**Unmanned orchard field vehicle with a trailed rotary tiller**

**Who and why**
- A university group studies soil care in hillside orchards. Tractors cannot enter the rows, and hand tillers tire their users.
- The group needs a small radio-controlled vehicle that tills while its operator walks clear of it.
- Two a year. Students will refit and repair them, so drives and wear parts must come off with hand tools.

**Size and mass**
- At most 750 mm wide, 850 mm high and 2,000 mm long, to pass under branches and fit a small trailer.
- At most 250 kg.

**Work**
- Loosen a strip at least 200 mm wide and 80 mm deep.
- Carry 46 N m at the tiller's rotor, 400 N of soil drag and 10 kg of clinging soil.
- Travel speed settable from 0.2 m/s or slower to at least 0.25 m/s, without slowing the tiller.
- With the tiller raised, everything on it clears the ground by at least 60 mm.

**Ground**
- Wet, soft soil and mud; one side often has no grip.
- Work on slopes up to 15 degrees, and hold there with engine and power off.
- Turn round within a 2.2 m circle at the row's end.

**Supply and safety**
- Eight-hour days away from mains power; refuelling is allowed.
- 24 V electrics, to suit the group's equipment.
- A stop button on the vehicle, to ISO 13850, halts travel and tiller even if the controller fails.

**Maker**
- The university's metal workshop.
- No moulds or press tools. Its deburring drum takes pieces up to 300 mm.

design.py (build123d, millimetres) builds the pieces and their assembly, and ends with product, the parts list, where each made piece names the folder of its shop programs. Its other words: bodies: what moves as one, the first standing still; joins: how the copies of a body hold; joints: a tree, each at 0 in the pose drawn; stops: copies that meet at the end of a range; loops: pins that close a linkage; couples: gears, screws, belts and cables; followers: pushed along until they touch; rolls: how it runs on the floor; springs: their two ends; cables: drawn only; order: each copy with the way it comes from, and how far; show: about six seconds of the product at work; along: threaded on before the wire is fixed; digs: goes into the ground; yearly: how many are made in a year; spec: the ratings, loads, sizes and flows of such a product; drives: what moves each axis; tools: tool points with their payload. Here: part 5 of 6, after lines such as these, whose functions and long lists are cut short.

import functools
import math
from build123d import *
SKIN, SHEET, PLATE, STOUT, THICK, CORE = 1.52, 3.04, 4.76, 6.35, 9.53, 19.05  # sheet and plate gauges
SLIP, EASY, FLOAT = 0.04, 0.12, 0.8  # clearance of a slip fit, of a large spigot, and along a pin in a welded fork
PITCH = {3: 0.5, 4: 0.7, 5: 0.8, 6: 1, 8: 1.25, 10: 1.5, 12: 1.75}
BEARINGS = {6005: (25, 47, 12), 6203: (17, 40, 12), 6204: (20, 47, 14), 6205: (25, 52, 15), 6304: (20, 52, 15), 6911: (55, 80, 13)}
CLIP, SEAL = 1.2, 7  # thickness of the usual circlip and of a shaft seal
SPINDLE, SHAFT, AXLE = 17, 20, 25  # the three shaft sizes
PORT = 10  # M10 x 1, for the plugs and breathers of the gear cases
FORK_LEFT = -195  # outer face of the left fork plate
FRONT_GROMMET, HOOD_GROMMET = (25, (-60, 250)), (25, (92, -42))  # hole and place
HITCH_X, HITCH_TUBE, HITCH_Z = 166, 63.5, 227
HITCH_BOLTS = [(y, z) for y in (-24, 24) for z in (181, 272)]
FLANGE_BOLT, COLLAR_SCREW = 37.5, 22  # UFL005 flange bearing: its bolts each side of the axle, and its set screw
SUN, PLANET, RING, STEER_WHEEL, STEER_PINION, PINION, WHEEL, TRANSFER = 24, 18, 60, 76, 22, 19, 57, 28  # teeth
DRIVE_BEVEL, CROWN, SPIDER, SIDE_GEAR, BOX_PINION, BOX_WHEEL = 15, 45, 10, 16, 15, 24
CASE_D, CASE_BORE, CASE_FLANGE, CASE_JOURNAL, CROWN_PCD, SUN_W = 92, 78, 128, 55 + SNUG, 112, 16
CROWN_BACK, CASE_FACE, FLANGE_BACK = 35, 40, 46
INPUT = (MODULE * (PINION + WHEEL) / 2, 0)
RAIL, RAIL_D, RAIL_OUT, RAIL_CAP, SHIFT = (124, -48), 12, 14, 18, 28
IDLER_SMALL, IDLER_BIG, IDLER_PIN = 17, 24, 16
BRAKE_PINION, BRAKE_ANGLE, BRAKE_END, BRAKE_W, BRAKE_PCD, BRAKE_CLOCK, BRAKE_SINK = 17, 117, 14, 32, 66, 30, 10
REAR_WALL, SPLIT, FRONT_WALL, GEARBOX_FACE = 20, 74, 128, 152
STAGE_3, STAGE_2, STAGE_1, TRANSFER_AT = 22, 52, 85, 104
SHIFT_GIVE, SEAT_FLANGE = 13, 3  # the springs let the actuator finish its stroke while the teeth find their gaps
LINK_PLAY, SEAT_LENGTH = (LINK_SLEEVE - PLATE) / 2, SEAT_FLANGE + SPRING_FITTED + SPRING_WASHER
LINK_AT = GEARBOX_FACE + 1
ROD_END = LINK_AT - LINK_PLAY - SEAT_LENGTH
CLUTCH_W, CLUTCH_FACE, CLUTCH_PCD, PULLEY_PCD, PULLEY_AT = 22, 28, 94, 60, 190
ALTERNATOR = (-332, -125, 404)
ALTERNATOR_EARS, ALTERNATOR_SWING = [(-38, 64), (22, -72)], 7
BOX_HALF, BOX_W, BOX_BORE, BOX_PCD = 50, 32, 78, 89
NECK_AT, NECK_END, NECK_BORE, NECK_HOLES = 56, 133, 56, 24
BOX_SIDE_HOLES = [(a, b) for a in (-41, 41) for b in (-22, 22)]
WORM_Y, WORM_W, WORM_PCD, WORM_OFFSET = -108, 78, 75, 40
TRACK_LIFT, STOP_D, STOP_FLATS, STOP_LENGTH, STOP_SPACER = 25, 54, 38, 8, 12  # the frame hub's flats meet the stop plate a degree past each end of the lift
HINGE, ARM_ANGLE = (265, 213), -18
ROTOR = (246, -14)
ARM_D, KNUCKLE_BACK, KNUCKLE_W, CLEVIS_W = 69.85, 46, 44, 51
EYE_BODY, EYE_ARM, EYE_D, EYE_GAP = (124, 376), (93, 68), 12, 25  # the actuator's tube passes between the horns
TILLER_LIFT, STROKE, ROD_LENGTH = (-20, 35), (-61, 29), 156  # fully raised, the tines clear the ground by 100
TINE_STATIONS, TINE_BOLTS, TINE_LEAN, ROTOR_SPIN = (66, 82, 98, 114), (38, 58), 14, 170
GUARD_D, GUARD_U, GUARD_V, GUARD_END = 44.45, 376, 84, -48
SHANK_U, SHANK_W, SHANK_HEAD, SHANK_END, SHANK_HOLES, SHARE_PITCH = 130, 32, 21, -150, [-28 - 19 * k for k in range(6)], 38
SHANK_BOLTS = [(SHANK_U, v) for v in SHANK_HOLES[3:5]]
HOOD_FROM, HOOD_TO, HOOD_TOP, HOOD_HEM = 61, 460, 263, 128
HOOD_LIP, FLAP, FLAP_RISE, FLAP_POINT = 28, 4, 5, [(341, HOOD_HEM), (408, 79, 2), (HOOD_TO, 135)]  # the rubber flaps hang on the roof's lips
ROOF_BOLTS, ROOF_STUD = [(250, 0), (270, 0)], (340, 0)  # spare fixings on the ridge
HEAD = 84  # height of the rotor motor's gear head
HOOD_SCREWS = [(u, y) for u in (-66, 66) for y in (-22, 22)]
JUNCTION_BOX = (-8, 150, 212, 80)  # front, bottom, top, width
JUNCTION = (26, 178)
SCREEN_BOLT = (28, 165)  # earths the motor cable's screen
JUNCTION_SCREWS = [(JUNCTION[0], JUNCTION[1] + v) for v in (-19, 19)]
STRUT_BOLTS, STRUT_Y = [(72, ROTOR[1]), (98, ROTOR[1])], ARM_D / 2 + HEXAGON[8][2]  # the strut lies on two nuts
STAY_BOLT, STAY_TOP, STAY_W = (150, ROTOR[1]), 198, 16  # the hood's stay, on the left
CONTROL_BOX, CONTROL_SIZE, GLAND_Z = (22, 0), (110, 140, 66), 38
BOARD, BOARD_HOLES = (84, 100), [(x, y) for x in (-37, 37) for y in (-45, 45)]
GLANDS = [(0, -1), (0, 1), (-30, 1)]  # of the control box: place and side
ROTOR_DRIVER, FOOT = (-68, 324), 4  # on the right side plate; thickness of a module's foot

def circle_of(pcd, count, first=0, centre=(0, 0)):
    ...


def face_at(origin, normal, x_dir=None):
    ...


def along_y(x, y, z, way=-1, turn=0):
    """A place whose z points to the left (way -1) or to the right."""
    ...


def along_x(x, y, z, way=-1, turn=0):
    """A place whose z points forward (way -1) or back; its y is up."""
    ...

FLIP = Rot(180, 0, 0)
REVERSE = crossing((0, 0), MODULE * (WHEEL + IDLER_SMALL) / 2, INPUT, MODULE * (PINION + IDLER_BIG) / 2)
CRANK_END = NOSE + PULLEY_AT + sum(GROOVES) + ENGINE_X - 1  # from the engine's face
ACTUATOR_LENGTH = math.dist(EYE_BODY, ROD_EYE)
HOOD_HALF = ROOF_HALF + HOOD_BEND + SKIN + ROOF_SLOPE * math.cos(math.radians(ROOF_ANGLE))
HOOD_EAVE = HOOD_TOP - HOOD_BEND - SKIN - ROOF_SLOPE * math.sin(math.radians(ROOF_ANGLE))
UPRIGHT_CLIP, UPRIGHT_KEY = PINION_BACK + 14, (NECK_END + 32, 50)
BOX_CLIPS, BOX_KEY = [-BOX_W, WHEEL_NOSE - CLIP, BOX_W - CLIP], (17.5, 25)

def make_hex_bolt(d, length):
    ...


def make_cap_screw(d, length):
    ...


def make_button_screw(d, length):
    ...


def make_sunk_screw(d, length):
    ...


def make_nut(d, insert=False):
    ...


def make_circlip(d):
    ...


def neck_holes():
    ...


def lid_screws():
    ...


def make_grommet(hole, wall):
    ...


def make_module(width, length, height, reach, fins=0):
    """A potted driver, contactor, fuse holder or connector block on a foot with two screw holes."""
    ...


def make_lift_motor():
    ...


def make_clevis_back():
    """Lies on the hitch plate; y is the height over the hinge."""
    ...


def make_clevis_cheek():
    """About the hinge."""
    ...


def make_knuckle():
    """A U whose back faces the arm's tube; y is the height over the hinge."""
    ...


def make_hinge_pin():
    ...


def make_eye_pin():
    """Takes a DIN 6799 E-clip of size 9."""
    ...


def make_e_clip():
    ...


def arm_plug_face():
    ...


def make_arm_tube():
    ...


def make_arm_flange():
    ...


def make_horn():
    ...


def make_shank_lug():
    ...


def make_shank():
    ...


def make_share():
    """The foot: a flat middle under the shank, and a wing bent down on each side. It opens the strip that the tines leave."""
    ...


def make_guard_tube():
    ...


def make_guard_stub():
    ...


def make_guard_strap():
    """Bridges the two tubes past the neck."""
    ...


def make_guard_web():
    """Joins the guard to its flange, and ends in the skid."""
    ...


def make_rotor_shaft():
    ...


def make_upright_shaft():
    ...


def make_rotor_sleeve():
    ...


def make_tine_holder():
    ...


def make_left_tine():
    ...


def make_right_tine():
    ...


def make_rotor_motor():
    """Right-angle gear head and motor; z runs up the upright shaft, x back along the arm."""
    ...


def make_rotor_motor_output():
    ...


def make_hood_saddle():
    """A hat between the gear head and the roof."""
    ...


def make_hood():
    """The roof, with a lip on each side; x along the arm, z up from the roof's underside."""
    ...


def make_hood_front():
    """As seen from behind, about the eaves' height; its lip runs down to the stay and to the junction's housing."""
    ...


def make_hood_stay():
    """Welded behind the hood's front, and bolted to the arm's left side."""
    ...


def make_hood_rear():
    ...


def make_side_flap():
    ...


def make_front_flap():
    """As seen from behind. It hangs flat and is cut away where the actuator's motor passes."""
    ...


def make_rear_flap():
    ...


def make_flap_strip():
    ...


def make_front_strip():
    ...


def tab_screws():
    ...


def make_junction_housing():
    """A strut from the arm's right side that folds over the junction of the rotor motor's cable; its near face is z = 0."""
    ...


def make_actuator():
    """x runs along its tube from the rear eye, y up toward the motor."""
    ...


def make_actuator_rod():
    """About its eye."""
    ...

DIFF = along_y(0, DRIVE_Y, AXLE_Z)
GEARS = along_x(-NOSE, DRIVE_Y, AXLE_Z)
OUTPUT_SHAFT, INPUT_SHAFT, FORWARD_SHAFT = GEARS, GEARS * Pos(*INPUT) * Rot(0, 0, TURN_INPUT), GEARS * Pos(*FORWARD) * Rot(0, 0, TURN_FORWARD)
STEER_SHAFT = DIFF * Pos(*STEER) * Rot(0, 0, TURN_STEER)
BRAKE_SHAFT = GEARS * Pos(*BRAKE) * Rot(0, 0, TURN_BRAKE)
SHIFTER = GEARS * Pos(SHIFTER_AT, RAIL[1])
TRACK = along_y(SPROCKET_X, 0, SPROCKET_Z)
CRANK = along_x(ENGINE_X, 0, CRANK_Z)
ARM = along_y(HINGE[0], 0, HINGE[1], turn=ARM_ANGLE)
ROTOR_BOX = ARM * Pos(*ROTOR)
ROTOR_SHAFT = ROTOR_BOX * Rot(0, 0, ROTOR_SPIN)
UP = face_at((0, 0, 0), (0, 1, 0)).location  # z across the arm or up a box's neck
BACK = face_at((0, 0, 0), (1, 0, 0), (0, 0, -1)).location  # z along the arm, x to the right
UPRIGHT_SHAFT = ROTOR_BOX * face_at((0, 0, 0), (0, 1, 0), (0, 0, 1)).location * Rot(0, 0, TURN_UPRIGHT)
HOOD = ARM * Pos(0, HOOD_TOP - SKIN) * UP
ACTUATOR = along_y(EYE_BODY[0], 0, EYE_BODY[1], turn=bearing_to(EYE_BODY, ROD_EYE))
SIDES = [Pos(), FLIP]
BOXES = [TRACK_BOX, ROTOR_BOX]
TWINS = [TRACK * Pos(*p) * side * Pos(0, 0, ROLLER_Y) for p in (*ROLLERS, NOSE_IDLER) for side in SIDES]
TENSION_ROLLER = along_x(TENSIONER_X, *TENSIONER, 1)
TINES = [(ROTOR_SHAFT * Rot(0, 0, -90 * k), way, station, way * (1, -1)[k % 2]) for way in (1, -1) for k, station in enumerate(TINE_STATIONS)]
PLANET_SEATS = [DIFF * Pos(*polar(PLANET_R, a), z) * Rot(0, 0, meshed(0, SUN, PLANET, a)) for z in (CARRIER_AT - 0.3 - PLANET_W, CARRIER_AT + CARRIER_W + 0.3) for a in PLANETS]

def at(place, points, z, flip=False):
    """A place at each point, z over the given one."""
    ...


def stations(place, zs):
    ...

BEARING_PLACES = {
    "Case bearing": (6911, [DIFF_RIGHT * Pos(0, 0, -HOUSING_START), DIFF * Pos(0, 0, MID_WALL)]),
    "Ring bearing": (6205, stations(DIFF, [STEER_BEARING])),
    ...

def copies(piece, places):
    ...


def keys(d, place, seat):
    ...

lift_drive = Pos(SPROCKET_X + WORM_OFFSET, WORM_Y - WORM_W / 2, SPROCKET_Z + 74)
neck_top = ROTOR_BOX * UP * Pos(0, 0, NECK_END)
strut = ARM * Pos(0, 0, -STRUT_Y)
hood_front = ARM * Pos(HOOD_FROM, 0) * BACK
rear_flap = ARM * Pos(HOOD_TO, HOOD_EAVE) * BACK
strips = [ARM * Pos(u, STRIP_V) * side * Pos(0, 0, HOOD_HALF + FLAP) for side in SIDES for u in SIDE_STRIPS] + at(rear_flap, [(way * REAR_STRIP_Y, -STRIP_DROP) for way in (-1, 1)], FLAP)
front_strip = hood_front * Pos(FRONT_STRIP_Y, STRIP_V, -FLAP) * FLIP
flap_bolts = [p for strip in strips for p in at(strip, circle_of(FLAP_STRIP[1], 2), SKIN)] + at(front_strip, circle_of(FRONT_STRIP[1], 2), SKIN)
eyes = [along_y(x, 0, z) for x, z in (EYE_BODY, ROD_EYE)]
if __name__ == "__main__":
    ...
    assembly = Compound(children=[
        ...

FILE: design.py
        lift_drive * Pos(0, 0, 74) * make_lift_motor(),  # Lift motor-1
        *copies(make_sunk_screw(6, 16), at(TRACK, circle_of(WORM_PCD, 4, 45), -FORK_LEFT)),  # Reducer screw
        # Tiller
        along_x(HITCH_X + THICK, 0, HINGE[1], 1) * make_clevis_back(),  # Clevis back-1
        *copies(make_clevis_cheek(), stations(along_y(HINGE[0], 0, HINGE[1]), [CLEVIS_W - STOUT, -CLEVIS_W])),  # Clevis cheek
        *copies(make_hex_bolt(10, 16), at(along_x(HITCH_X + THICK, 0, 0, 1), HITCH_BOLTS, STOUT)),  # Hitch bolt
        ARM * make_hinge_pin(),  # Hinge pin-1
        ARM * Pos(0, 0, -CLEVIS_W - FLOAT - CLIP) * make_circlip(SHAFT),  # Hinge clip-1
        ARM * face_at((KNUCKLE_BACK, 0, 0), (-1, 0, 0), (0, 0, 1)).location * make_knuckle(),  # Knuckle-1
        ARM * Pos(0, ROTOR[1]) * BACK * make_arm_tube(),  # Arm tube-1
        *copies(make_arm_flange(), [ROTOR_BOX * face_at((way * BOX_HALF, 0, 0), (way, 0, 0)).location for way in (-1, 1)]),  # Arm flange
        *copies(make_cap_screw(8, 20), [p for way in (-1, 1) for p in at(ROTOR_BOX * face_at((way * BOX_HALF, 0, 0), (way, 0, 0)).location, BOX_SIDE_HOLES, THICK)]),  # Flange screw
        *copies(make_horn(), stations(ARM, [EYE_GAP, -EYE_GAP - STOUT])),  # Horn
        ARM * Pos(0, 0, -1.5 * THICK) * make_shank_lug(),  # Shank lug-1
        ARM * Pos(0, 0, -THICK / 2) * make_shank(),  # Shank-1
        ARM * Pos(SHANK_U, SHANK_END) * Rot(0, 0, SHARE_PITCH) * UP * make_share(),  # Share-1
        *copies(make_hex_bolt(8, 20), at(ARM, SHANK_BOLTS, THICK / 2)),  # Shank bolt
        ARM * Pos(0, ROTOR[1]) * BACK * arm_plug_face().location * make_hex_bolt(8, 12),  # Arm plug-1
        ARM * make_guard_tube(),  # Guard tube-1
        ARM * Pos(0, GUARD_V) * BACK * make_guard_stub(),  # Guard stub-1
        ARM * Pos(0, 0, -GUARD_D / 2 - THICK) * make_guard_strap(),  # Guard strap-1
        ARM * make_guard_web(),  # Guard web-1
        ROTOR_SHAFT * make_rotor_shaft(),  # Rotor shaft-1
        *copies(make_circlip(AXLE), stations(ROTOR_SHAFT, BOX_CLIPS)),  # Rotor clip
        *copies(make_rotor_sleeve(), [ROTOR_SHAFT * side for side in SIDES]),  # Rotor sleeve
        *copies(make_tine_holder(), [p * Pos(0, 0, z if way > 0 else -z - THICK) for p, way, z, _ in TINES]),  # Tine holder
        *copies(make_left_tine(), [p * Pos(0, 0, z - PLATE if way > 0 else -z) for p, way, z, hand in TINES if hand > 0]),  # Left tine
        *copies(make_right_tine(), [p * Pos(0, 0, z - PLATE if way > 0 else -z) for p, way, z, hand in TINES if hand < 0]),  # Right tine
        *copies(make_hex_bolt(8, 16), [q for p, way, z, _ in TINES for q in at(p, [(x, 0) for x in TINE_BOLTS], way * (z - PLATE), way > 0)]),  # Tine bolt
        UPRIGHT_SHAFT * make_upright_shaft(),  # Upright shaft-1
        keys(SHAFT, UPRIGHT_SHAFT, UPRIGHT_KEY),  # Motor key-1
        UPRIGHT_SHAFT * Pos(0, 0, UPRIGHT_CLIP) * make_circlip(SHAFT),  # Upright clip-1
        neck_top * make_rotor_motor(),  # Rotor motor-1
        UPRIGHT_SHAFT * Pos(0, 0, NECK_END) * make_rotor_motor_output(),  # Rotor motor output-1
        neck_top * Pos(0, 0, HEAD) * make_hood_saddle(),  # Hood saddle-1
        *copies(make_cap_screw(8, 100), at(neck_top, neck_holes(), HEAD + SHEET)),  # Head screw
        HOOD * make_hood(),  # Hood-1
        hood_front * Pos(0, HOOD_EAVE) * make_hood_front(),  # Hood front-1
        ARM * Pos(HOOD_TO - SKIN, HOOD_EAVE) * BACK * make_hood_rear(),  # Hood rear-1
        ARM * Pos(0, 0, STRUT_Y) * make_hood_stay(),  # Hood stay-1
        *copies(make_hex_bolt(6, 10), at(HOOD * Pos(ROTOR[0], 0), HOOD_SCREWS, SKIN)),  # Hood bolt
        *copies(make_nut(6), at(HOOD * Pos(ROTOR[0], 0), HOOD_SCREWS, -SHEET, True)),  # Hood nut
        hood_front * Pos(0, HOOD_EAVE) * Pos(*HOOD_GROMMET[1]) * make_grommet(HOOD_GROMMET[0], SKIN),  # Hood grommet-1
        *copies(make_side_flap(), stations(ARM * Pos(0, HOOD_EAVE), [HOOD_HALF, -HOOD_HALF - FLAP])),  # Side flap
        hood_front * Pos(0, HOOD_EAVE, -FLAP) * make_front_flap(),  # Front flap-1
        rear_flap * make_rear_flap(),  # Rear flap-1
        *copies(make_flap_strip(), strips),  # Flap strip
        front_strip * make_front_strip(),  # Front strip-1
        *copies(make_hex_bolt(5, 16), flap_bolts),  # Flap bolt
        *copies(make_nut(5, True), [p * Pos(0, 0, -FLAP - 2 * SKIN) * FLIP for p in flap_bolts]),  # Flap nut
        *copies(make_hex_bolt(6, 10), at(HOOD, ROOF_BOLTS, SKIN)),  # Roof bolt
        HOOD * Pos(*ROOF_STUD) * FLIP * make_hex_bolt(6, 30),  # Roof stud-1
        *copies(make_nut(6), at(HOOD, ROOF_BOLTS, 0, True) + at(HOOD, [ROOF_STUD], SKIN)),  # Roof nut
        strut * make_junction_housing(),  # Junction housing-1
        strut * Pos(*SCREEN_BOLT) * make_button_screw(6, 12),  # Screen bolt-1
        strut * Pos(*SCREEN_BOLT, -SHEET) * FLIP * make_nut(6),  # Screen nut-1
        *copies(make_hex_bolt(8, 12), at(strut, STRUT_BOLTS, -SHEET, True) + at(ARM, [STAY_BOLT], STRUT_Y + SHEET)),  # Strut bolt
        *copies(make_nut(8), at(strut, STRUT_BOLTS, 0) + at(ARM, [STAY_BOLT], STRUT_Y, True)),  # Strut nut
        *copies(make_button_screw(5, 10), at(hood_front, tab_screws(), SKIN)),  # Tab screw
        *copies(make_nut(5), at(hood_front, tab_screws(), -SHEET, True)),  # Tab nut
        strut * Pos(*JUNCTION, SHEET - JUNCTION_BOX[3]) * make_module(44, 26, 40, 19),  # Rotor junction-1
        *copies(make_cap_screw(4, 14), at(strut, JUNCTION_SCREWS, SHEET - JUNCTION_BOX[3] + FOOT)),  # Junction screw
        *copies(make_nut(4, True), at(strut, JUNCTION_SCREWS, -JUNCTION_BOX[3], True)),  # Junction nut
        ACTUATOR * make_actuator(),  # Actuator-1
        ACTUATOR * Pos(ACTUATOR_LENGTH, 0) * make_actuator_rod(),  # Actuator rod-1
        *copies(make_eye_pin(), eyes),  # Eye pin
        *copies(make_e_clip(), [p * Pos(0, 0, -EYE_GAP - STOUT - FLOAT - 1.12) for p in eyes]),  # Eye clip
    ])


# ================================================================ the product
MILD, SHAFT_STEEL, ALLOY = "mild steel S235", "steel C45", "aluminium 6061-T6"
GEAR_STEEL, TOUGH_STEEL = "case-hardening steel 16MnCr5", "alloy steel 42CrMo4"
BLACK, SATIN = "#23211f paint", "#2b2c2e plastic"
LEFT, RIGHT, AHEAD, BEHIND, ABOVE, BELOW = (0, -1, 0), (0, 1, 0), (-1, 0, 0), (1, 0, 0), (0, 0, 1), (0, 0, -1)
DIESEL = "air-cooled diesel engine 186F, 406 cm3, 6.3 kW at 3600 rpm, with fuel stop solenoid and load-dump-proof governor servo 24 V"
GENERATOR = "alternator 28 V 80 A with regulator and avalanche diodes that hold a load dump under 58 V"
CLUTCH_UNIT = "electromagnetic clutch 24 V 11 W, 5 N m, with bearing-mounted armature hub"
BRAKE_UNIT = "spring-applied brake 24 V 10 W, 4 N m"
STEERING_UNIT = "brushless gear motor 24 V 400 W, planetary gearbox 90:1, with encoder and brake"
SHIFT_UNIT = "linear actuator 24 V 10 W, 150 N, 30 mm stroke, with end switches"
SENSOR_UNIT = "linear position sensor 5 V, 5 kilohm, 35 mm stroke, IP67"
LIFT_UNIT = "gear motor 24 V 90 W with 25:1 gearhead, self-locking worm reducer 60:1, torque limiter 110 N m and limit switches"
ROTOR_UNIT = "brushless right-angle gear motor 24 V 1000 W, gearbox 10:1, hollow shaft 20, with Hall sensors"
ACTUATOR_UNIT = "linear actuator 24 V 100 W, 3000 N, 90 mm stroke, with end switches and position sensor"
FLANGE_UNIT, ENCLOSURE = "flange bearing UFL005 with set screws", "enclosure 140 x 110 x 66, IP65"
SEALED = {6005: (26, 54), 6203: (20, 45), 6204: (32, 74), 6304: (44, 100), 6911: (65, 120)}  # grams of each ring
SEALED_BEARINGS = ("Case bearing", "Pinion bearing", "Neck bearing", "Frame bearing", "Drum bearing", "Roller bearing")  # two rubbing seals, greased for life
BEARING_PLAY = {"Roller bearing": " C3"}  # its tight bore takes up some of the radial clearance


def made(material, finish, *names):
    return {name: {"folder": name.lower().replace(" ", "_"), "material": material, "finish": finish} for name in names}


def standard(what, *names, finish="blackened steel"):
    return {name: {"bought": what, "finish": finish} for name in names}


def bought(what, finish, grams, *names, material="steel", **more):
    return {name: {"bought": what, "finish": finish, "material": material, "grams": grams, **more} for name in names}


def threads(d, points, z0, z1, male=False, pitch=None):
    return [{"male": male, "d": d, "pitch": pitch or PITCH[d], "from": [*p, z0], "to": [*p, z1]} for p in points]


def bearing_rings(name):
    number, rings = BEARING_PLACES[name][0], (f"{name} inner", f"{name} outer")
    if name in SEALED_BEARINGS:
        what = "ball bearing {}-2RS{}, {} x {} x {}".format(number, BEARING_PLAY.get(name, ""), *BEARINGS[number])
        return {ring: bought(what, "steel", mass, ring)[ring] for ring, mass in zip(rings, SEALED[number])}
    return standard(f"BEARING {number}", *rings, finish="steel")


def some(name, first, last=None):
    """The copies of a piece from first to last; with one number, as many."""
    return [f"{name}-{k}" for k in (range(first, last + 1) if last else range(1, first + 1))]


def first(*names):
    return [f"{name}-1" for name in names]


def rings(name, *numbers):
    return [f"{name} {ring}-{k}" for k in numbers for ring in ("inner", "outer")]


def point(place, *local):
    return [round(v, 3) for v in (place * Pos(*local)).position]


def heading(place, *local):
    return [round(v, 5) for v in (place * Pos(*local)).position - place.position]


def put(copies, way=None, travel=60):
    step = {"put": [copies] if isinstance(copies, str) else list(copies)}
    return {**step, "from": list(way), "travel": travel} if way else step


def led(copies, *moves):
    """Put in along several straight moves (way, length), listed from the place outward."""
    return {**put(copies), "path": [[round(length * v, 3) for v in way] for way, length in moves]}


def group(name, way, travel, *members):
    return [{"group": name, "steps": flat(members)}, put("@" + name, way, travel)]


def flat(items):
    return [x for item in items for x in (flat(item) if isinstance(item, (list, tuple)) else [item])]


def hinge(name, on, moves, place, axis=LEFT, **more):
    return {"name": name, "type": "hinge", "on": on, "moves": moves, "at": point(place, 0, 0, 0), "axis": list(axis), **more}


def geared(follows, drive, ratio, follower, driver, **more):
    return {"follows": follows, "drive": drive, "ratio": ratio, "between": [follower, driver], **more}


def welds(base, *others):
    return [[other, base, "weld"] for other in flat(others)]


def pressed(shafts, holes):
    return [[a, b, "press"] for a, b in zip(flat([shafts]), flat([holes]), strict=True)]


def retained(shaft, bearing_rings):
    """Inner rings on push-fit seats, bonded with a medium-strength retaining compound that a puller undoes."""
    return [[ring, shaft, "glue"] for ring in bearing_rings]


def cable(d, finish, *legs):
    """A cable through the points of each leg (body, its place, points...), smooth at every point."""
    spots = [(body, Vector(point(place, *p))) for body, place, *points in legs for p in points]
    ways = [((spots[min(k + 1, len(spots) - 1)][1] - p).normalized() if k + 1 < len(spots) else Vector()) + ((p - spots[k - 1][1]).normalized() if k else Vector()) for k, (_, p) in enumerate(spots)]
    return {"d": d, "finish": finish, "through": [[body, list(p), [round(v, 3) for v in way.normalized()]] for (body, p), way in zip(spots, ways)]}


PIECES = {
    **made(MILD, BLACK, "Left plate", "Right plate", "Front wall", "Rear wall", "Deck ledge", "Corner rib", "Hanger", "Screw bar", "Fork bracket", "Hitch tube", "Hitch plate", "Actuator lug", "Deck", "Belly plate",
           "Left cover", "Right cover", "Belt guard", "Alternator bracket", "Battery tray", "Battery clamp", "Wheel hub", "Spoke", "Rim", "Left fork", "Right fork", "Beam plate", "Track core", "Idler slide", "Sprocket",
           "Sprocket hub", "Clevis back", "Clevis cheek", "Knuckle", "Arm tube", "Arm flange", "Horn", "Shank lug", "Shank", "Share", "Guard tube", "Guard stub", "Guard strap", "Guard web", "Rotor sleeve", "Tine holder", "Hood saddle",
           "Front bearer", "Rear bearer", "Stop post", "Post cap", "Stop plate", "Bolt strip", "Cover tab", "Belt hatch", "Alternator guard", "Battery shelf"),
    **made(MILD, "#dfe1e4 paint", "Hood", "Hood front", "Hood rear"),
    **made(MILD, "#4a4c4e paint", "Hood stay"),
    **made("rubber EPDM", "#2c2d2f rubber", "Side flap", "Front flap", "Rear flap"),
    **made(MILD, "#96632f paint", "Junction housing"),
    **made(MILD, "zinc steel", "Shift link", "Deck shim", "Flap strip", "Front strip"),
    **made("phosphor bronze", "bronze", "Shift fork", "Spider pad"),
    **made("spring steel", "steel", "Shift spring"),
    **made(ALLOY, "#222224 paint", "Bevel housing", "Planet housing", "Axle cover", "Gearbox rear", "Gearbox front", "Bevel box", "Box cover", "Box neck", "Roller", "Nose idler", "Hub cap",
           "Frame hub", "Gearbox pulley", "Guide drum"),
    **made(ALLOY, "aluminium", "Pinion spacer", "Rail cap"),
    **made(GEAR_STEEL, "steel", "Sun flange", "Planet", "Sun", "Steering pinion", "Output gear", "Cluster gear", "Cluster wheel", "Transfer gear", "Sliding pinion", "Reverse idler",
           "Idler wheel", "Planet pin", "Cross pin", "Idler pin", "Steering gear", "Pinion stub", "Brake shaft"),
    **made(SHAFT_STEEL, "steel", "Differential case", "Input shaft", "Shift rail", "Shift collar", "Spring seat", "Upright shaft", "Roller axle", "Tensioner stub"),
    **made(SHAFT_STEEL, "blackened steel", "Engine pulley", "Lift trunnion", "Hinge pin", "Eye pin"),
    **made(TOUGH_STEEL, "steel", "Ring gear", "Carrier", "Left shaft", "Right shaft", "Output shaft", "Forward shaft", "Sprocket shaft", "Rotor shaft"),
    **made(TOUGH_STEEL, "#c8201c paint", "Left tine", "Right tine"),
    **made("FR4", "green", "Controller board"),
    # Engine and its drives
    **bought(DIESEL, "#6f6b66 paint", 36400, "Engine", material="aluminium"),
    **bought(DIESEL, "steel", 600, "Crankshaft", threads=threads(8, [(0, 0)], CRANK_END, CRANK_END - 24)),
    **bought(DIESEL, BLACK, 2200, "Fan housing", "Fuel tank", "Muffler"),
    **bought(DIESEL, BLACK, 1300, "Recoil starter", "Air cleaner"),
    **bought(DIESEL, "zinc steel", 450, "Injection pump"),
    **bought(DIESEL, BLACK, 300, "Governor servo", material="aluminium"),
    **bought(DIESEL, "#d8301c plastic", 25, "Dipstick", "Release lever", material="PA6"),
    **bought(DIESEL, "brass", 30, "Drain plug"),
    **bought(GENERATOR, "#8d9297 paint", 4800, "Alternator", material="aluminium", threads=threads(8, [(-x, y) for x, y in ALTERNATOR_EARS], 0, 14)),
    **bought(GENERATOR, "blackened steel", 420, "Alternator rotor"),
    **bought("V-belt SPZ 925", "black rubber", 65, "Drive belt", material="rubber"),
    **bought("V-belt XPZ 612", "black rubber", 38, "Alternator belt", material="rubber"),
    **bought(CLUTCH_UNIT, "zinc steel", 550, "Clutch"),
    **bought(CLUTCH_UNIT, "steel", 400, "Clutch rotor"),
    **bought(CLUTCH_UNIT, "steel", 400, "Clutch armature", threads=threads(6, circle_of(PULLEY_PCD, 3, 60), PULLEY_AT - GEARBOX_FACE, PULLEY_AT - GEARBOX_FACE - 9)),
    **bought(BRAKE_UNIT, "zinc steel", 750, "Brake"),
    **bought(BRAKE_UNIT, "steel", 80, "Brake disc"),
    **bought(STEERING_UNIT, BLACK, 3150, "Steering motor"),
    **bought(STEERING_UNIT, "steel", 150, "Steering motor shaft"),
    **bought(SHIFT_UNIT, "aluminium", 260, "Shift actuator", material="aluminium"),
    **bought(SHIFT_UNIT, "steel", 30, "Shift actuator rod", threads=threads(5, [(0, 0)], 0, -18)),
    **bought(SENSOR_UNIT, SATIN, 35, "Rail sensor", material="PA6"),
    **bought(SENSOR_UNIT, "stainless steel", 16, "Rail sensor rod", threads=threads(4, [(0, 0)], 0, -10)),
    **bought(LIFT_UNIT, BLACK, 1900, "Lift reducer", material="aluminium", threads=threads(6, circle_of(WORM_PCD, 4, 45), WORM_Y - FORK_LEFT - STOUT, WORM_Y - FORK_LEFT - STOUT - 14)),
    **bought(LIFT_UNIT, "steel", 550, "Lift reducer output"),
    **bought(LIFT_UNIT, "#45423c paint", 1100, "Lift gearhead", material="aluminium"),
    **bought(LIFT_UNIT, "#38383a paint", 1300, "Lift motor"),
    **bought(ROTOR_UNIT, BLACK, 5200, "Rotor motor"),
    **bought(ROTOR_UNIT, "steel", 350, "Rotor motor output"),
    **bought(ACTUATOR_UNIT, "#4b463f paint", 2900, "Actuator", material="aluminium"),
    **bought(ACTUATOR_UNIT, "stainless steel", 450, "Actuator rod"),
    # Bevel gears, track and tyres
    **bought("bevel gear module 3, 45 teeth, ring type", "steel", 620, "Crown gear", threads=threads(8, circle_of(CROWN_PCD, 6), CROWN_BACK, CROWN_BACK - 11)),
    **bought("bevel pinion module 3, 15 teeth, for 3:1, hexagon bore 17", "steel", 140, "Drive pinion"),
    **bought("differential side gear module 4, 16 teeth", "steel", 270, "Side gear"),
    **bought("differential pinion module 4, 10 teeth", "steel", 75, "Spider pinion"),
    **bought("bevel pinion module 3, 15 teeth, for 1.6:1, hexagon bore 17", "steel", 150, "Box pinion"),
    **bought("bevel gear module 3, 24 teeth", "steel", 330, "Box wheel"),
    **bought("rubber track 100 x 52 x 25, steel cord", "#2c2d2f rubber", 2300, "Track", material="rubber"),
    **bought("solid lugged tyre 310 x 70 for an 8 inch rim", "#34322f rubber", 2300, "Tyre", material="rubber"),
    # Bearings, seals, keys and clips
    **{ring: entry for name in BEARING_PLACES for ring, entry in bearing_rings(name).items()},
    **bought(FLANGE_UNIT, BLACK, 170, "Flange bearing", material="zinc"),
    **bought(FLANGE_UNIT, "steel", 80, "Flange bearing ring", threads=[{"male": False, "d": 5, "pitch": PITCH[5], "from": [18, 0, COLLAR_SCREW], "to": [AXLE / 2, 0, COLLAR_SCREW]}]),
    **bought("needle roller cage K 14 x 20 x 13", "steel", 11, "Needle bearing"),
    **bought("thrust washer AS 14 x 26 x 1", "steel", 3, "Thrust washer"),
    **bought("plain bush 25 x 28 x 10", "bronze", 10, "Carrier bush"),
    **bought("needle roller cage K 20 x 24 x 10", "steel", 7, "Cluster bearing"),
    **bought("drawn cup needle bearing HK 1616, 16 x 22 x 16", "steel", 16, "Stub bearing"),
    **bought("shim washer DIN 988 20 x 28 x 0.5", "steel", 1.2, "Cluster shim"),
    **bought("bronze thrust washer 40 x 58 x 1", "bronze", 12, "Side gear washer", material="bronze"),
    **bought("spacer sleeve 6.4 x 12 x 12", "zinc steel", 8, "Stop spacer"),
    **bought("spacer sleeve 5.3 x 10 x 5", "zinc steel", 2, "Link sleeve"),
    **bought("breather plug M10 x 1 with relief valve", "brass", 14, "Breather", material="brass", threads=threads(PORT, [(0, 0)], 0, -8, True, 1)),
    **bought("screw plug DIN 906 M10 x 1", "zinc steel", 3.5, "Case plug", "Box plug", threads=threads(PORT, [(0, 0)], 0, -8, True, 1)),
    **bought("plain bush 16 x 18 x 40", "bronze", 16, "Idler bush"),
    **bought("shaft seal 25 x 40 x 7, NBR", "black rubber", 8, "Axle seal", "Box seal", material="rubber NBR"),
    **bought("shaft seal 17 x 30 x 7, NBR", "black rubber", 6, "Gearbox seal", material="rubber NBR"),
    **bought("shaft seal 25 x 35 x 7, NBR", "black rubber", 6, "Forward seal", "Neck seal", material="rubber NBR"),
    **bought("shaft seal 12 x 22 x 7, NBR", "black rubber", 3, "Rail seal", material="rubber NBR"),
    **bought("parallel key DIN 6885 A 8 x 7 x 25", "steel", 10, "Side gear key", "Box key"),
    **bought("parallel key DIN 6885 B 8 x 7 x 18", "steel", 8, "Sun key"),
    **bought("parallel key DIN 6885 A 8 x 7 x 36", "steel", 15, "Sprocket key"),
    **bought("parallel key DIN 6885 A 6 x 6 x 20", "steel", 5, "Output key", "Forward key"),
    **bought("parallel key DIN 6885 A 5 x 5 x 14", "steel", 2.5, "Brake key"),
    **bought("parallel key DIN 6885 A 5 x 5 x 50", "steel", 10, "Input key"),
    **bought("parallel key DIN 6885 A 6 x 6 x 50", "steel", 14, "Output gear key", "Trunnion key", "Motor key"),
    **bought("circlip DIN 471 25 x 1.2", "blackened steel", 2, "Axle clip", "Sprocket clip", "Rotor clip", material="spring steel", flexible=True),
    **bought("circlip DIN 471 20 x 1.2", "blackened steel", 1.3, "Output clip", "Cluster clip", "Forward clip", "Upright clip", "Hinge clip", material="spring steel", flexible=True),
    **bought("circlip DIN 471 17 x 1", "blackened steel", 0.8, "Roller clip", "Input clip", "Pinion clip", material="spring steel", flexible=True),
    **bought("circlip DIN 471 14 x 1", "blackened steel", 0.6, "Planet clip", material="spring steel", flexible=True),
    **bought("circlip DIN 471 12 x 1", "blackened steel", 0.5, "Rail clip", material="spring steel", flexible=True),
    **bought("circlip DIN 472 52 x 2", "blackened steel", 8, "Bore clip", material="spring steel", flexible=True),
    **bought("circlip DIN 472 80 x 2.5", "blackened steel", 22, "Drum bore clip", material="spring steel", flexible=True),
    **bought("circlip DIN 471 55 x 2", "blackened steel", 11, "Drum clip", material="spring steel", flexible=True),
    **standard("DIN6799 9", "Eye clip"),
    **standard("ISO2338 6x20", "Dowel", "Ring dowel", finish="steel"),
    **standard("ISO2338 8x16", "Fork dowel", finish="steel"),
    # Electrics
    **bought("LiFePO4 power battery 24 V 12 Ah, 120 A for 10 s, with BMS protection, 10 A charge limiter, thermistor and terminal boots, IP65", SATIN, 4000, "Battery", material="ABS"),
    **bought("battery isolator switch 32 V 200 A, M22 neck, IP67", "red plastic", 130, "Isolator", material="PA6", threads=threads(22, [(0, 0)], 16, 0, True, 1)),
    **bought("bus bar 250 A, tinned copper, six M6 studs", "zinc steel", 170, "Bus bar", material="copper"),
    **bought("charging clamp 100 A, insulated", "#e0201c plastic", 45, "Charging clamp"),
    **bought(ENCLOSURE, "light grey plastic", 190, "Control box", material="ABS", threads=[
        *threads(3, lid_screws(), CONTROL_SIZE[2] - 12, CONTROL_SIZE[2] - 24), *threads(3, BOARD_HOLES, 11, 3),
        *[{"male": False, "d": 20, "pitch": 1.5, "from": [x, way * CONTROL_SIZE[1] / 2, GLAND_Z], "to": [x, way * (CONTROL_SIZE[1] / 2 - 8), GLAND_Z]} for x, way in GLANDS]]),
    **bought(ENCLOSURE, "light grey plastic", 70, "Control lid", material="ABS"),
    **bought("radio receiver 2.4 GHz, 10 channels, 5 V 50 mA, with coaxial socket", SATIN, 18, "Radio receiver", material="ABS"),
    **bought("puck aerial 2.4 GHz, M12 stud, IP67, with coaxial lead", SATIN, 25, "Aerial", material="ASA", threads=threads(12, [(0, 0)], 0, -14, True, 1)),
    **bought("cable gland M20 x 1.5 with multi-hole seal", "black plastic", 12, "Gland", material="PA6", threads=threads(20, [(0, 0)], 0, -8, True, 1.5)),
    **bought("cable gland M20 x 1.5, 6 to 12 mm", "black plastic", 12, "Rear gland", material="PA6", threads=threads(20, [(0, 0)], 0, -8, True, 1.5)),
    **bought("cable gland M25 x 1.5, 13 to 18 mm", "black plastic", 18, "Rotor gland", material="PA6", threads=threads(25, [(0, 0)], 0, -8, True, 1.5)),
    **bought("grommet for a 25 mm hole", "black rubber", 4, "Front grommet", "Hood grommet", material="rubber EPDM"),
    **bought("edge trim for 5 mm plate", "black rubber", 8, "Edge trim", material="rubber EPDM"),
    **bought("cable clip 12 mm", "black plastic", 3, "Cable clip", material="PA6"),
    **bought("brushless servo driver 24 V 40 A, with brake output, potted", "aluminium", 260, "Steering driver", material="aluminium"),
    **bought("three-channel H-bridge driver 24 V 3 x 15 A, potted", "aluminium", 280, "Lift driver", material="aluminium"),
    **bought("brushless driver 24 V 60 A, 120 A peak, potted", "aluminium", 280, "Rotor driver", material="aluminium"),
    **bought("finned heat sink 110 x 80 x 30, with thermal paste", "aluminium", 210, "Heat sink", material="aluminium"),
    **bought("connector block IP67, 3 power poles for 10 mm2 and 5 signal poles", SATIN, 70, "Rotor junction", material="PA6"),
    **bought("sealed contactor 24 V 150 A, coil 6 W", SATIN, 200, "Contactor", material="PA6"),
    **bought("sealed fuse block 32 V with fuses of 125, 100, 30 and 5 A", SATIN, 60, "Main fuse", material="PA6"),
    **bought("sealed fuse block 32 V with fuses of 70, 30 and 20 A", SATIN, 60, "Branch fuse", material="PA6"),
    **bought("push button 12 mm, 24 V 2 A, IP65", "blackened steel", 12, "Jog button", threads=threads(12, [(0, 0)], 0, -14, True, 1)),
    **bought("emergency stop button 22 mm, 24 V 6 A, IP67, with potted lead", "red plastic", 55, "Stop button", material="PA6", threads=threads(22, [(0, 0)], 0, -14, True, 1)),
    **bought("key switch 22 mm, 24 V 6 A, IP67, with potted lead", "black plastic", 50, "Key switch", material="PA6", threads=threads(22, [(0, 0)], 0, -14, True, 1)),
    **bought("circular connector 20 mm, 7 poles, 15 A", "chrome", 70, "Lift plug", material="zinc", threads=threads(20, [(0, 0)], 0, -14, True, 1)),
    **{name: bought(f"panel nut M{d}x1", "zinc steel", d / 3, name, threads=threads(d, [(0, 0)], 0, 3, pitch=1))[name]
       for name, d in (("Jog button nut", 12), ("Aerial nut", 12), ("Stop button nut", 22), ("Key switch nut", 22), ("Isolator nut", 22), ("Lift plug nut", 20))},
    **bought("Hall speed sensor M12 x 1, 24 V, load-dump-proof, open collector", "stainless steel", 30, "Speed sensor", threads=threads(12, [(0, 0)], 0, -16, True, 1)),
    # Screws and nuts; each screw that has no lock nut goes in with threadlocker
    **standard("ISO4017 M10x20", "Deck bolt", "Tensioner bolt"),
    **standard("ISO4017 M10x16", "Fork bolt", "Hitch bolt"),
    **standard("ISO4017 M10x16", "Bright fork bolt", finish="zinc steel"),
    **standard("ISO4017 M10x30", "Engine bolt", finish="zinc steel"),
    **standard("ISO4017 M10x60", "Tension bolt"),
    **standard("ISO4017 M8x12", "Strut bolt", "Edge bolt"),
    **standard("ISO4017 M8x12", "Arm plug", finish="zinc steel"),
    **standard("ISO4017 M8x16", "Hanger bolt", "Gearbox bolt", "Tine bolt"),
    **standard("ISO4017 M8x20", "Alternator bolt", "Bracket bolt", "Shank bolt", finish="zinc steel"),
    **standard("ISO4017 M8x25", "Bearing bolt", "Crank bolt"),
    **standard("ISO4017 M8x45", "Beam bolt"),
    **standard("ISO4017 M8x50", "Cross bolt"),
    **standard("ISO4017 M6x16", "Guard bolt"),
    **standard("ISO4017 M6x10", "Hood bolt", "Roof bolt", finish="zinc steel"),
    **standard("ISO4017 M6x30", "Roof stud", finish="zinc steel"),
    **standard("ISO4017 M5x16", "Flap bolt", finish="zinc steel"),
    **standard("ISO4017 M5x10", "Hatch bolt"),
    **standard("ISO4762 M8x20", "Crown screw", "Flange screw"),
    **standard("ISO4762 M8x25", "Nose screw"),
    **standard("ISO4762 M8x80", "Gearbox screw"),
    **standard("ISO4762 M8x90", "Housing screw"),
    **standard("ISO4762 M8x100", "Head screw"),
    **standard("ISO4762 M6x16", "Pulley screw", "Hub screw"),
    **standard("ISO4762 M6x20", "Motor screw", "Box screw", "Neck screw"),
    **standard("ISO4762 M6x30", "Axle cover screw", "Fork screw"),
    **standard("ISO4762 M6x40", "Stop plate screw"),
    **standard("ISO4762 M5x16", "Clutch screw"),
    **standard("ISO4762 M5x30", "Ring screw"),
    **standard("ISO4762 M5x90", "Seat screw"),
    **standard("ISO4762 M4x8", "Control box screw", "Module screw", "Heat sink screw"),
    **standard("ISO4762 M4x14", "Junction screw"),
    **standard("ISO4762 M4x10", "Shifter screw", "Branch fuse screw", "Bus bar screw"),
    **standard("ISO4762 M4x12", "Sensor rod screw"),
    **standard("ISO4762 M4x30", "Brake screw"),
    **standard("ISO4762 M3x8", "Board screw"),
    **standard("ISO4762 M3x20", "Lid screw"),
    **standard("ISO7380 M6x12", "Belly screw", "Cover screw", "Ledge screw", "Screen bolt"),
    **standard("ISO7380 M5x8", "Cover tab screw", "Alternator guard screw"),
    **standard("ISO7380 M5x12", "Guard top screw"),
    **standard("ISO7380 M5x10", "Tab screw"),
    **standard("ISO10642 M5x12", "Link screw"),
    **standard("ISO10642 M6x16", "Reducer screw"),
    **standard("ISO4026 M5x5", "Collar screw"),
    **standard("ISO4026 M6x8", "Fork set screw", "Pinion set screw"),
    **standard("ISO4026 M8x25", "Slide set screw"),
    **standard("ROD M6x200", "Battery rod", finish="zinc steel"),
    **standard("ISO4032 M10", "Weld nut", "Tension nut"),
    **standard("ISO4032 M8", "Bracket nut", "Strut nut", "Edge nut"),
    **standard("ISO4032 M6", "Guard nut", "Hood nut", "Screen nut"),
    **standard("ISO4032 M6", "Roof nut", finish="zinc steel"),
    **standard("ISO4032 M5", "Tab nut", "Guard top nut"),
    **standard("ISO7040 M8", "Bearing nut", "Cross nut", "Beam nut"),
    **standard("ISO7040 M6", "Battery nut", finish="zinc steel"),
    **standard("ISO7040 M5", "Flap nut", finish="zinc steel"),
    **standard("ISO10511 M4", "Junction nut", finish="zinc steel"),
    **standard("ISO7089 M10", "Tensioner washer"),
    **standard("ISO7089 M8", "Seat washer"),
    **bought("shaft end washer 8.4 x 32 x 6", "zinc steel", 35, "Crank washer"),
}

ROLLER_NAMES = some("Roller", 6) + some("Nose idler", 2) + ["Roller-7"]  # the last is the drive belts' tensioner
LEFT_TINES = iter(some("Left tine", 4))
RIGHT_TINES = iter(some("Right tine", 4))
TINE_NAMES = [next(LEFT_TINES if hand > 0 else RIGHT_TINES) for *_, hand in TINES]


def wheel(k):
    return [f"{name}-{k}" for name in ("Side gear", "Side gear key", "Flange bearing ring", "Collar screw", "Wheel hub", "Rim", "Tyre", "Cross bolt", "Cross nut")] + some("Spoke", 4 * k - 3, 4 * k)


BODIES = {
    "frame": ["Left plate-1"],
    "case": first("Differential case", "Sun flange", "Crown gear", "Cross pin") + some("Crown screw", 6) + some("Case bearing inner", 2) + some("Spider pad", 2) + some("Side gear washer", 2),
    **{f"spider {k}": [f"Spider pinion-{k}"] for k in (1, 2)},
    "left wheel": wheel(1) + first("Left shaft", "Sun", "Ring bearing inner", "Left shaft bearing inner") + some("Sun key", 3) + some("Axle clip", 4),
    "right wheel": wheel(2) + ["Right shaft-1", "Axle clip-5"],
    "carrier": first("Carrier", "Carrier bush") + some("Planet pin", 3) + some("Thrust washer", 6) + some("Planet clip", 6),
    **{f"planet {k}": [f"Planet-{k}", f"Needle bearing-{k}"] for k in (1, 2, 3)},
    **{f"{body} {k}": [f"{name}-{k}"] for k in (4, 5, 6) for body, name in (("cage", "Needle bearing"), ("planet", "Planet"))},
    "steering ring": ["Ring gear-2", *first("Steering gear", "Bore clip", "Ring bearing outer"), *some("Ring screw", 9, 16), *some("Ring dowel", 3, 4)],
    "steering shaft": first("Steering pinion", "Pinion stub", "Pinion set screw", "Steering motor shaft"),
    "output shaft": first("Output shaft", "Drive pinion", "Output gear", "Output gear key", "Pinion clip", "Output key", "Transfer gear", "Pinion bearing inner") + some("Output clip", 3)
    + ["Gearbox bearing inner-2", "Cluster shim-2"],
    **{f"cluster {k}": [f"Cluster gear-{k}", f"Cluster wheel-{k}", *some("Cluster bearing", 2 * k - 1, 2 * k)] for k in (1, 2)},
    "input shaft": first("Input shaft", "Clutch rotor", "Cluster clip", "Cluster shim", "Gearbox bearing inner", "Input bearing inner") + some("Input key", 2) + some("Input clip", 2),

    "pulley": first("Clutch armature", "Gearbox pulley") + some("Pulley screw", 3),
    "brake shaft": first("Brake shaft", "Brake key", "Brake disc") + some("Brake bearing inner", 2),
    "slider": first("Sliding pinion", "Shift collar"),
    "shift rod": first("Shift actuator rod", "Seat screw", "Link sleeve") + some("Spring seat", 2),
    **{f"seat washer {k}": [f"Seat washer-{k}", f"Shift spring-{k}"] for k in (1, 2)},
    "shift rail": first("Shift rail", "Shift fork", "Fork set screw", "Rail clip", "Shift link", "Link screw", "Rail sensor rod", "Sensor rod screw"),
    "reverse idler": first("Reverse idler", "Idler wheel", "Idler bush"),
    "forward shaft": first("Forward shaft", "Neck bearing inner", "Box pinion", "Forward key") + some("Forward clip", 2) + ["Transfer gear-2", "Pinion clip-2", "Gearbox bearing inner-3"],
    "sprocket": first("Sprocket shaft", "Sprocket", "Sprocket hub", "Sprocket key", "Box wheel", "Box key") + some("Sprocket clip", 5) + some("Box bearing inner", 2) + some("Frame bearing inner", 2),
    "crankshaft": first("Crankshaft", "Engine pulley", "Crank washer", "Crank bolt"),
    "alternator rotor": ["Alternator rotor-1"],
    "crawler": flat([first("Track core", "Idler slide", "Tension bolt", "Tension nut", "Slide set screw", "Lift trunnion", "Trunnion key", "Frame hub", "Track", "Lift reducer output"),
                     some("Beam plate", 2), some("Beam bolt", 4), some("Beam nut", 4), some("Hub screw", 12), some("Frame bearing outer", 2), some("Roller axle", 4),
                     some("Roller bearing inner", 8), some("Roller clip", 8), some("Drum bearing inner", 2), some("Drum clip", 2)]),
    **{f"drum {k}": [f"Guide drum-{k}", f"Drum bearing outer-{k}", f"Drum bore clip-{k}"] for k in (1, 2)},
    **{f"roller {k}": [name, f"Roller bearing outer-{k}", f"Hub cap-{k}"] for k, name in enumerate(ROLLER_NAMES, 1)},
    "arm": flat([first("Knuckle", "Arm tube", "Shank lug", "Shank", "Share", "Guard tube", "Guard stub", "Guard strap", "Guard web", "Rotor motor", "Hood saddle", "Hood", "Hood front",
                       "Hood rear", "Hood stay", "Hood grommet", "Front flap", "Rear flap", "Front strip", "Roof stud", "Arm plug", "Junction housing", "Rotor junction", "Screen bolt", "Screen nut"),
                 some("Side flap", 2), some("Flap strip", 6), some("Flap bolt", 14), some("Flap nut", 14), some("Roof bolt", 2), some("Roof nut", 3),
                 "Bevel box-2", "Box neck-2", "Neck bearing outer-2", "Eye pin-2", "Eye clip-2",
                 some("Arm flange", 2), some("Flange screw", 8), some("Horn", 2), some("Shank bolt", 2), some("Box cover", 3, 4), some("Box screw", 8), some("Box plug", 3, 4), some("Box seal", 3, 4),
                 some("Neck screw", 5, 8), some("Box bearing outer", 3, 4), some("Head screw", 4), some("Hood bolt", 4), some("Strut bolt", 3), some("Tab screw", 2),
                 some("Junction screw", 2), some("Junction nut", 2), some("Hood nut", 4), some("Strut nut", 3), some("Tab nut", 2)]),
    "rotor": flat(["Rotor shaft-1", "Box wheel-2", "Box key-2", TINE_NAMES, some("Rotor clip", 3), some("Rotor sleeve", 2), some("Tine holder", 8), some("Tine bolt", 16),
                   some("Cross bolt", 3, 4), some("Cross nut", 3, 4), some("Box bearing inner", 3, 4)]),
    "upright shaft": first("Upright shaft", "Upright clip", "Motor key", "Rotor motor output") + ["Box pinion-2", "Pinion clip-3", "Neck bearing inner-2"],
    "actuator": ["Actuator-1"],
    "actuator rod": ["Actuator rod-1"],
}

# The body is welded in a jig that stands for the drive and the crawler; each screw bar is welded on the side away from its cover.
JOINS = [
    *welds("Left plate-1", first("Front wall", "Rear wall", "Rear bearer"), some("Screw bar", 2)),
    *welds("Right plate-1", first("Front wall", "Rear wall", "Rear bearer", "Battery shelf"), "Screw bar-3", some("Corner rib", 2)),
    *welds("Front wall-1", some("Fork bracket", 2), some("Corner rib", 2), some("Guard nut", 3)),
    *welds("Rear wall-1", first("Hanger", "Deck ledge", "Hitch tube"), "Screw bar-4", some("Actuator lug", 2)),
    *welds("Hitch tube-1", "Hitch plate-1"),
    *welds("Clevis back-1", some("Clevis cheek", 2)),
    *welds("Battery shelf-1", "Battery tray-1"),
    *welds("Deck-1", first("Front bearer", "Edge nut"), some("Weld nut", 5), some("Bracket nut", 2)),
    *welds("Stop post-1", first("Right cover", "Post cap")),
    *welds("Left cover-1", "Cover tab-1"),
    *welds("Alternator guard-1", "Guard top nut-1"),
    *welds("Hood saddle-1", some("Hood nut", 4)),
    *welds("Junction housing-1", some("Tab nut", 2)),
    *[join for k in (1, 2) for base in ("Wheel hub", "Rim") for join in welds(f"{base}-{k}", some("Spoke", 4 * k - 3, 4 * k))],
    *welds("Arm tube-1", first("Knuckle", "Arm flange", "Shank lug"), some("Horn", 2), some("Strut nut", 3)),
    *welds("Sprocket hub-1", "Sprocket-1"),
    *welds("Shank-1", "Share-1"),
    *welds("Guard web-1", "Arm flange-2", "Guard tube-1"),
    *welds("Guard strap-1", first("Guard tube", "Guard stub")),
    *[join for k in (1, 2) for join in welds(f"Rotor sleeve-{k}", some("Tine holder", 4 * k - 3, 4 * k))],
    *welds("Hood-1", first("Hood front", "Hood rear")),
    *welds("Hood front-1", "Hood stay-1"),
    *[[f"Tyre-{k}", f"Rim-{k}", "glue"] for k in (1, 2)],  # bonded to the bare steel
    *pressed(first("Cross pin", "Carrier bush", "Idler pin", "Idler bush"), first("Differential case", "Carrier", "Gearbox front", "Reverse idler")),
    *pressed(first("Rail cap", "Rail seal", "Forward seal"), first("Gearbox rear", "Gearbox front", "Gearbox front")),
    *pressed(some("Planet pin", 3), ["Carrier-1"] * 3),
    *pressed([some("Cluster gear", 2), first("Reverse idler", "Sliding pinion")], [some("Cluster wheel", 2), first("Idler wheel", "Shift collar")]),
    *pressed(first("Pinion stub", "Stub bearing"), first("Steering pinion", "Planet housing")),
    *pressed(some("Dowel", 4), ["Bevel housing-1"] * 2 + ["Gearbox rear-1"] * 2),
    *pressed([some("Ring dowel", 4), some("Fork dowel", 2)], ["Bevel housing-1"] * 2 + ["Steering gear-1"] * 2 + ["Fork bracket-2"] * 2),
    *pressed(some("Roller axle", 4), ["Track core-1"] * 3 + ["Idler slide-1"]),
    *pressed(some("Hub cap", 9), ROLLER_NAMES),
    *pressed([some("Axle seal", 2), some("Gearbox seal", 2), some("Box seal", 4), "Neck seal-1"], [first("Planet housing", "Axle cover", "Gearbox front", "Gearbox front"), some("Box cover", 4), "Box neck-1"]),
    *pressed([some("Case bearing inner", 2), some("Case bearing outer", 2)], first("Differential case", "Sun flange", "Axle cover", "Bevel housing")),
    *pressed(first("Ring bearing outer", "Left shaft bearing outer"), first("Steering gear", "Planet housing")),
    *retained("Left shaft-1", first("Ring bearing inner", "Left shaft bearing inner")),
    *pressed(rings("Pinion bearing", 1), first("Output shaft", "Bevel housing")),
    *pressed(["Gearbox bearing inner-3", some("Gearbox bearing outer", 3)], first("Forward shaft", "Gearbox rear", "Gearbox front", "Gearbox front")),
    *pressed(["Input bearing outer-1", some("Brake bearing outer", 2)], first("Gearbox front", "Gearbox rear", "Gearbox front")),
    *retained("Input shaft-1", first("Gearbox bearing inner", "Input bearing inner")),
    *retained("Output shaft-1", ["Gearbox bearing inner-2"]),
    *retained("Brake shaft-1", some("Brake bearing inner", 2)),
    *retained("Forward shaft-1", ["Neck bearing inner-1"]),
    *pressed([some("Drum bearing inner", 2), some("Drum bearing outer", 2)], [first("Lift trunnion", "Frame hub"), some("Guide drum", 2)]),
    *pressed(["Neck bearing inner-2", some("Neck bearing outer", 2)], ["Upright shaft-1", some("Box neck", 2)]),
    *pressed([some("Box bearing inner", 4), some("Box bearing outer", 4)], [first("Sprocket shaft", "Sprocket shaft", "Rotor shaft", "Rotor shaft"), some("Box cover", 4)]),
    *pressed([some("Frame bearing inner", 2), some("Frame bearing outer", 2)], first("Sprocket shaft", "Sprocket shaft", "Lift trunnion", "Frame hub")),
    *pressed(some("Roller bearing outer", 9), ROLLER_NAMES),
    ["Radio receiver-1", "Control lid-1", "glue"],
    ["Front grommet-1", "Front wall-1", "snap"],
    ["Hood grommet-1", "Hood front-1", "snap"],
    *[[trim, "Deck-1", "snap"] for trim in some("Edge trim", 2)],
    ["Hinge clip-1", "Hinge pin-1", "snap"],
    ["Charging clamp-1", "Deck-1", "rests"],  # it is tied to the body by its lead and a cord
]

# Travel turns the differential's case; steering turns the left wheel against the case, and so the right wheel the other way.
ALPHA, STAGE = RING / SUN, WHEEL / PINION
JOINTS = [
    hinge("travel", "frame", "case", DIFF),
    hinge("steer", "case", "left wheel", DIFF),
    hinge("right wheel", "case", "right wheel", DIFF),
    *[hinge(f"spider {k}", "case", f"spider {k}", DIFF, way) for k, way in ((1, BEHIND), (2, AHEAD))],
    hinge("carrier", "frame", "carrier", DIFF),
    *[hinge(f"planet {k}", "carrier", f"planet {k}", PLANET_SEATS[k - 1]) for k in (1, 2, 3)],
    *[hinge(body, on, body, PLANET_SEATS[k - 1]) for k in (4, 5, 6) for on, body in (("carrier", f"cage {k}"), (f"cage {k}", f"planet {k}"))],
    hinge("steering ring", "frame", "steering ring", DIFF),
    hinge("steering shaft", "frame", "steering shaft", STEER_SHAFT),
    hinge("output shaft", "frame", "output shaft", OUTPUT_SHAFT, BEHIND),
    hinge("cluster 1", "frame", "cluster 1", INPUT_SHAFT, BEHIND),
    hinge("cluster 2", "frame", "cluster 2", OUTPUT_SHAFT, BEHIND),
    hinge("input shaft", "frame", "input shaft", INPUT_SHAFT, BEHIND),
    hinge("pulley", "frame", "pulley", INPUT_SHAFT, BEHIND),
    hinge("brake shaft", "frame", "brake shaft", BRAKE_SHAFT, BEHIND),
    hinge("reverse idler", "frame", "reverse idler", GEARS * Pos(*REVERSE), BEHIND),
    {"name": "shift", "type": "slide", "on": "frame", "moves": "shift rod", "at": point(SHIFTER, 0, 0, ROD_END), "axis": AHEAD, "range": [0, SHIFT]},
    {"name": "shift give", "type": "slide", "on": "shift rod", "moves": "shift rail", "at": point(SHIFTER, 0, 0, LINK_AT), "axis": AHEAD, "range": [-SHIFT_GIVE, SHIFT_GIVE], "after": {"shift": SHIFT / 2}},
    *[{"name": f"seat washer {k}", "type": "slide", "on": "shift rod", "moves": f"seat washer {k}", "at": point(SHIFTER, 0, 0, LINK_AT), "axis": way, "range": [0, SHIFT_GIVE - LINK_PLAY]}
      for k, way in ((1, BEHIND), (2, AHEAD))],
    hinge("slider", "shift rail", "slider", GEARS * Pos(*INPUT, STAGE_1), BEHIND),
    hinge("forward shaft", "frame", "forward shaft", FORWARD_SHAFT, BEHIND),
    hinge("sprocket", "frame", "sprocket", TRACK),
    hinge("crankshaft", "frame", "crankshaft", CRANK, BEHIND),
    hinge("alternator", "frame", "alternator rotor", along_x(*ALTERNATOR), BEHIND),
    hinge("roller 9", "frame", "roller 9", TENSION_ROLLER, BEHIND),
    hinge("track lift", "frame", "crawler", TRACK, RIGHT, range=[0, TRACK_LIFT]),
    *[hinge(f"drum {k}", "crawler", f"drum {k}", TRACK) for k in (1, 2)],
    *[hinge(f"roller {k}", "crawler", f"roller {k}", place) for k, place in enumerate(TWINS, 1)],
    hinge("tiller lift", "frame", "arm", ARM, range=TILLER_LIFT),
    hinge("rotor", "arm", "rotor", ROTOR_BOX),
    hinge("upright shaft", "arm", "upright shaft", ROTOR_BOX, heading(ARM, 0, 1, 0)),
    hinge("actuator swing", "frame", "actuator", ACTUATOR, range=[-15, 15]),
    {"name": "stroke", "type": "slide", "on": "actuator", "moves": "actuator rod", "at": point(ACTUATOR, ACTUATOR_LENGTH, 0, 0), "axis": heading(ACTUATOR, 1, 0, 0), "range": STROKE},
]

COUPLES = [
    geared("spider 1", "steer", -SIDE_GEAR / SPIDER, "Spider pinion-1", "Side gear-1"),
    geared("spider 2", "steer", -SIDE_GEAR / SPIDER, "Spider pinion-2", "Side gear-1"),
    geared("right wheel", "spider 1", SPIDER / SIDE_GEAR, "Side gear-2", "Spider pinion-1"),
    geared("carrier", "travel", 1 / (1 + ALPHA), "Planet-1", "Sun flange-1", planet=True),
    *[geared(f"planet {k}", "carrier", -RING / PLANET, f"Planet-{k}", "Ring gear-1", planet=True) for k in (1, 2, 3)],
    *[geared(f"cage {k}", "carrier", -RING / PLANET, f"Planet-{k}", "Ring gear-2", planet=True) for k in (4, 5, 6)],
    *[geared(f"planet {k}", "steer", -SUN / PLANET, f"Planet-{k}", "Sun-1", planet=True) for k in (4, 5, 6)],
    geared("steering ring", "planet 4", PLANET / RING, "Ring gear-2", "Planet-4", planet=True),
    geared("steering shaft", "steering ring", -STEER_WHEEL / STEER_PINION, "Steering pinion-1", "Steering gear-1"),
    geared("output shaft", "travel", CROWN / DRIVE_BEVEL, "Drive pinion-1", "Crown gear-1"),
    geared("cluster 1", "output shaft", -STAGE, "Cluster gear-1", "Output gear-1"),
    geared("cluster 2", "cluster 1", -STAGE, "Cluster gear-2", "Cluster wheel-1"),
    # The forward mesh: from 13 to 16 mm of shift the pinion is free, and beyond it drives the idler's wheel instead
    geared("slider", "cluster 2", -STAGE, "Sliding pinion-1", "Cluster wheel-2"),
    geared("reverse idler", "cluster 2", -WHEEL / IDLER_SMALL, "Reverse idler-1", "Cluster wheel-2"),
    geared("brake shaft", "cluster 2", -WHEEL / BRAKE_PINION, "Brake shaft-1", "Cluster wheel-2"),
    geared("input shaft", "slider", 1, "Input key-1", "Sliding pinion-1"),
    geared("forward shaft", "output shaft", -1, "Transfer gear-2", "Transfer gear-1"),
    geared("sprocket", "forward shaft", -BOX_PINION / BOX_WHEEL, "Box wheel-1", "Box pinion-1"),
    # The clutch as it is with its field on; with the field off the pulley runs free
    geared("pulley", "input shaft", 1, "Clutch armature-1", "Clutch rotor-1", friction=True),
    {"follows": "crankshaft", "drive": "pulley", "between": first("Engine pulley", "Gearbox pulley"), "belt": "Drive belt-1"},
    {"follows": "alternator", "drive": "crankshaft", "between": first("Alternator rotor", "Engine pulley"), "belt": "Alternator belt-1"},
    {"follows": "roller 9", "drive": "pulley", "between": ["Roller-7", "Gearbox pulley-1"], "belt": "Drive belt-1", "crossed": True},  # it runs on the belts' backs
    *[{"follows": f"roller {k}", "drive": "sprocket", "between": [name, "Sprocket-1"], "belt": "Track-1"} for k, name in enumerate(ROLLER_NAMES[:8], 1)],
    *[{"follows": f"drum {k}", "drive": "sprocket", "between": [f"Guide drum-{k}", "Sprocket-1"], "belt": "Track-1"} for k in (1, 2)],
    geared("upright shaft", "rotor", -BOX_WHEEL / BOX_PINION, "Box pinion-2", "Box wheel-2"),
]

# Travel: the clutch slips at 5 N m, which is the peak through 81:1 of gears; the governor servo sets 0.16 to 0.32 m/s.
# To shift, the brake is set and the clutch is open, so the pinion turns freely into the gaps under 39 to 70 N of its springs.
# The controller frees the brake and closes the clutch only once the rail's own sensor reads a gear as fully in.
# A blow on the crawler's nose slips the worm's torque limiter, and the crawler folds up to its stop plate.
DRIVES = [
    {"joint": "travel", "by": first("Engine", "Crankshaft"), "rated": 250, "peak": 350, "speed": 112, "brake": True},
    {"joint": "steer", "by": first("Steering motor", "Steering motor shaft"), "rated": 130, "peak": 200, "speed": 140, "brake": True},
    {"joint": "shift", "by": first("Shift actuator", "Shift actuator rod"), "rated": 150, "peak": 200, "speed": 15, "brake": True},
    {"joint": "track lift", "by": first("Lift reducer", "Lift reducer output"), "rated": 60, "peak": 110, "speed": 12, "brake": True},
    {"joint": "tiller lift", "by": first("Actuator", "Actuator rod"), "rated": 180, "peak": 240, "speed": 7, "brake": True},
    {"joint": "rotor", "by": first("Rotor motor", "Rotor motor output"), "rated": 46, "peak": 90, "speed": 1125},
]


def key_in(name, place):
    return put(name, heading(place, 1, 0, 0), 30)


def key_past(name, place, way):
    """A key that is lowered into its seat from inside a housing."""
    return led(name, (heading(place, 1, 0, 0), 4.5), (way, 300))


def neck_screws(k):
    """They come in from the side, between the neck's flanges."""
    neck = BOXES[k - 1] * UP
    return [led(name, (heading(neck, 0, 0, 1), 24), (heading(neck, math.copysign(1, x), 0, 0), 100)) for name, (x, _) in zip(some("Neck screw", 4 * k - 3, 4 * k), neck_holes())]


def cluster(k, way):
    return group(f"cluster {k}", way, 180, put(f"Cluster gear-{k}"), put(f"Cluster wheel-{k}", AHEAD), put(f"Cluster bearing-{2 * k - 1}", BEHIND), put(f"Cluster bearing-{2 * k}", AHEAD))


def drum_steps(k, way):
    return [group(f"drum {k}", way, 160, put(f"Guide drum-{k}"), put(rings("Drum bearing", k), way), put(f"Drum bore clip-{k}", way)), put(f"Drum clip-{k}", way, 150)]


def box_cover(k, way):
    inward = [-v for v in way]
    return group(f"cover {k}", way, 220, put(f"Box cover-{k}"), put(rings("Box bearing", k), inward), put(f"Box seal-{k}", way))


def roller_steps(k, way):
    return [group(f"roller {k}", way, 70, put(ROLLER_NAMES[k - 1]), put(rings("Roller bearing", k), way)), put(f"Roller clip-{k}", way), put(f"Hub cap-{k}", way)]
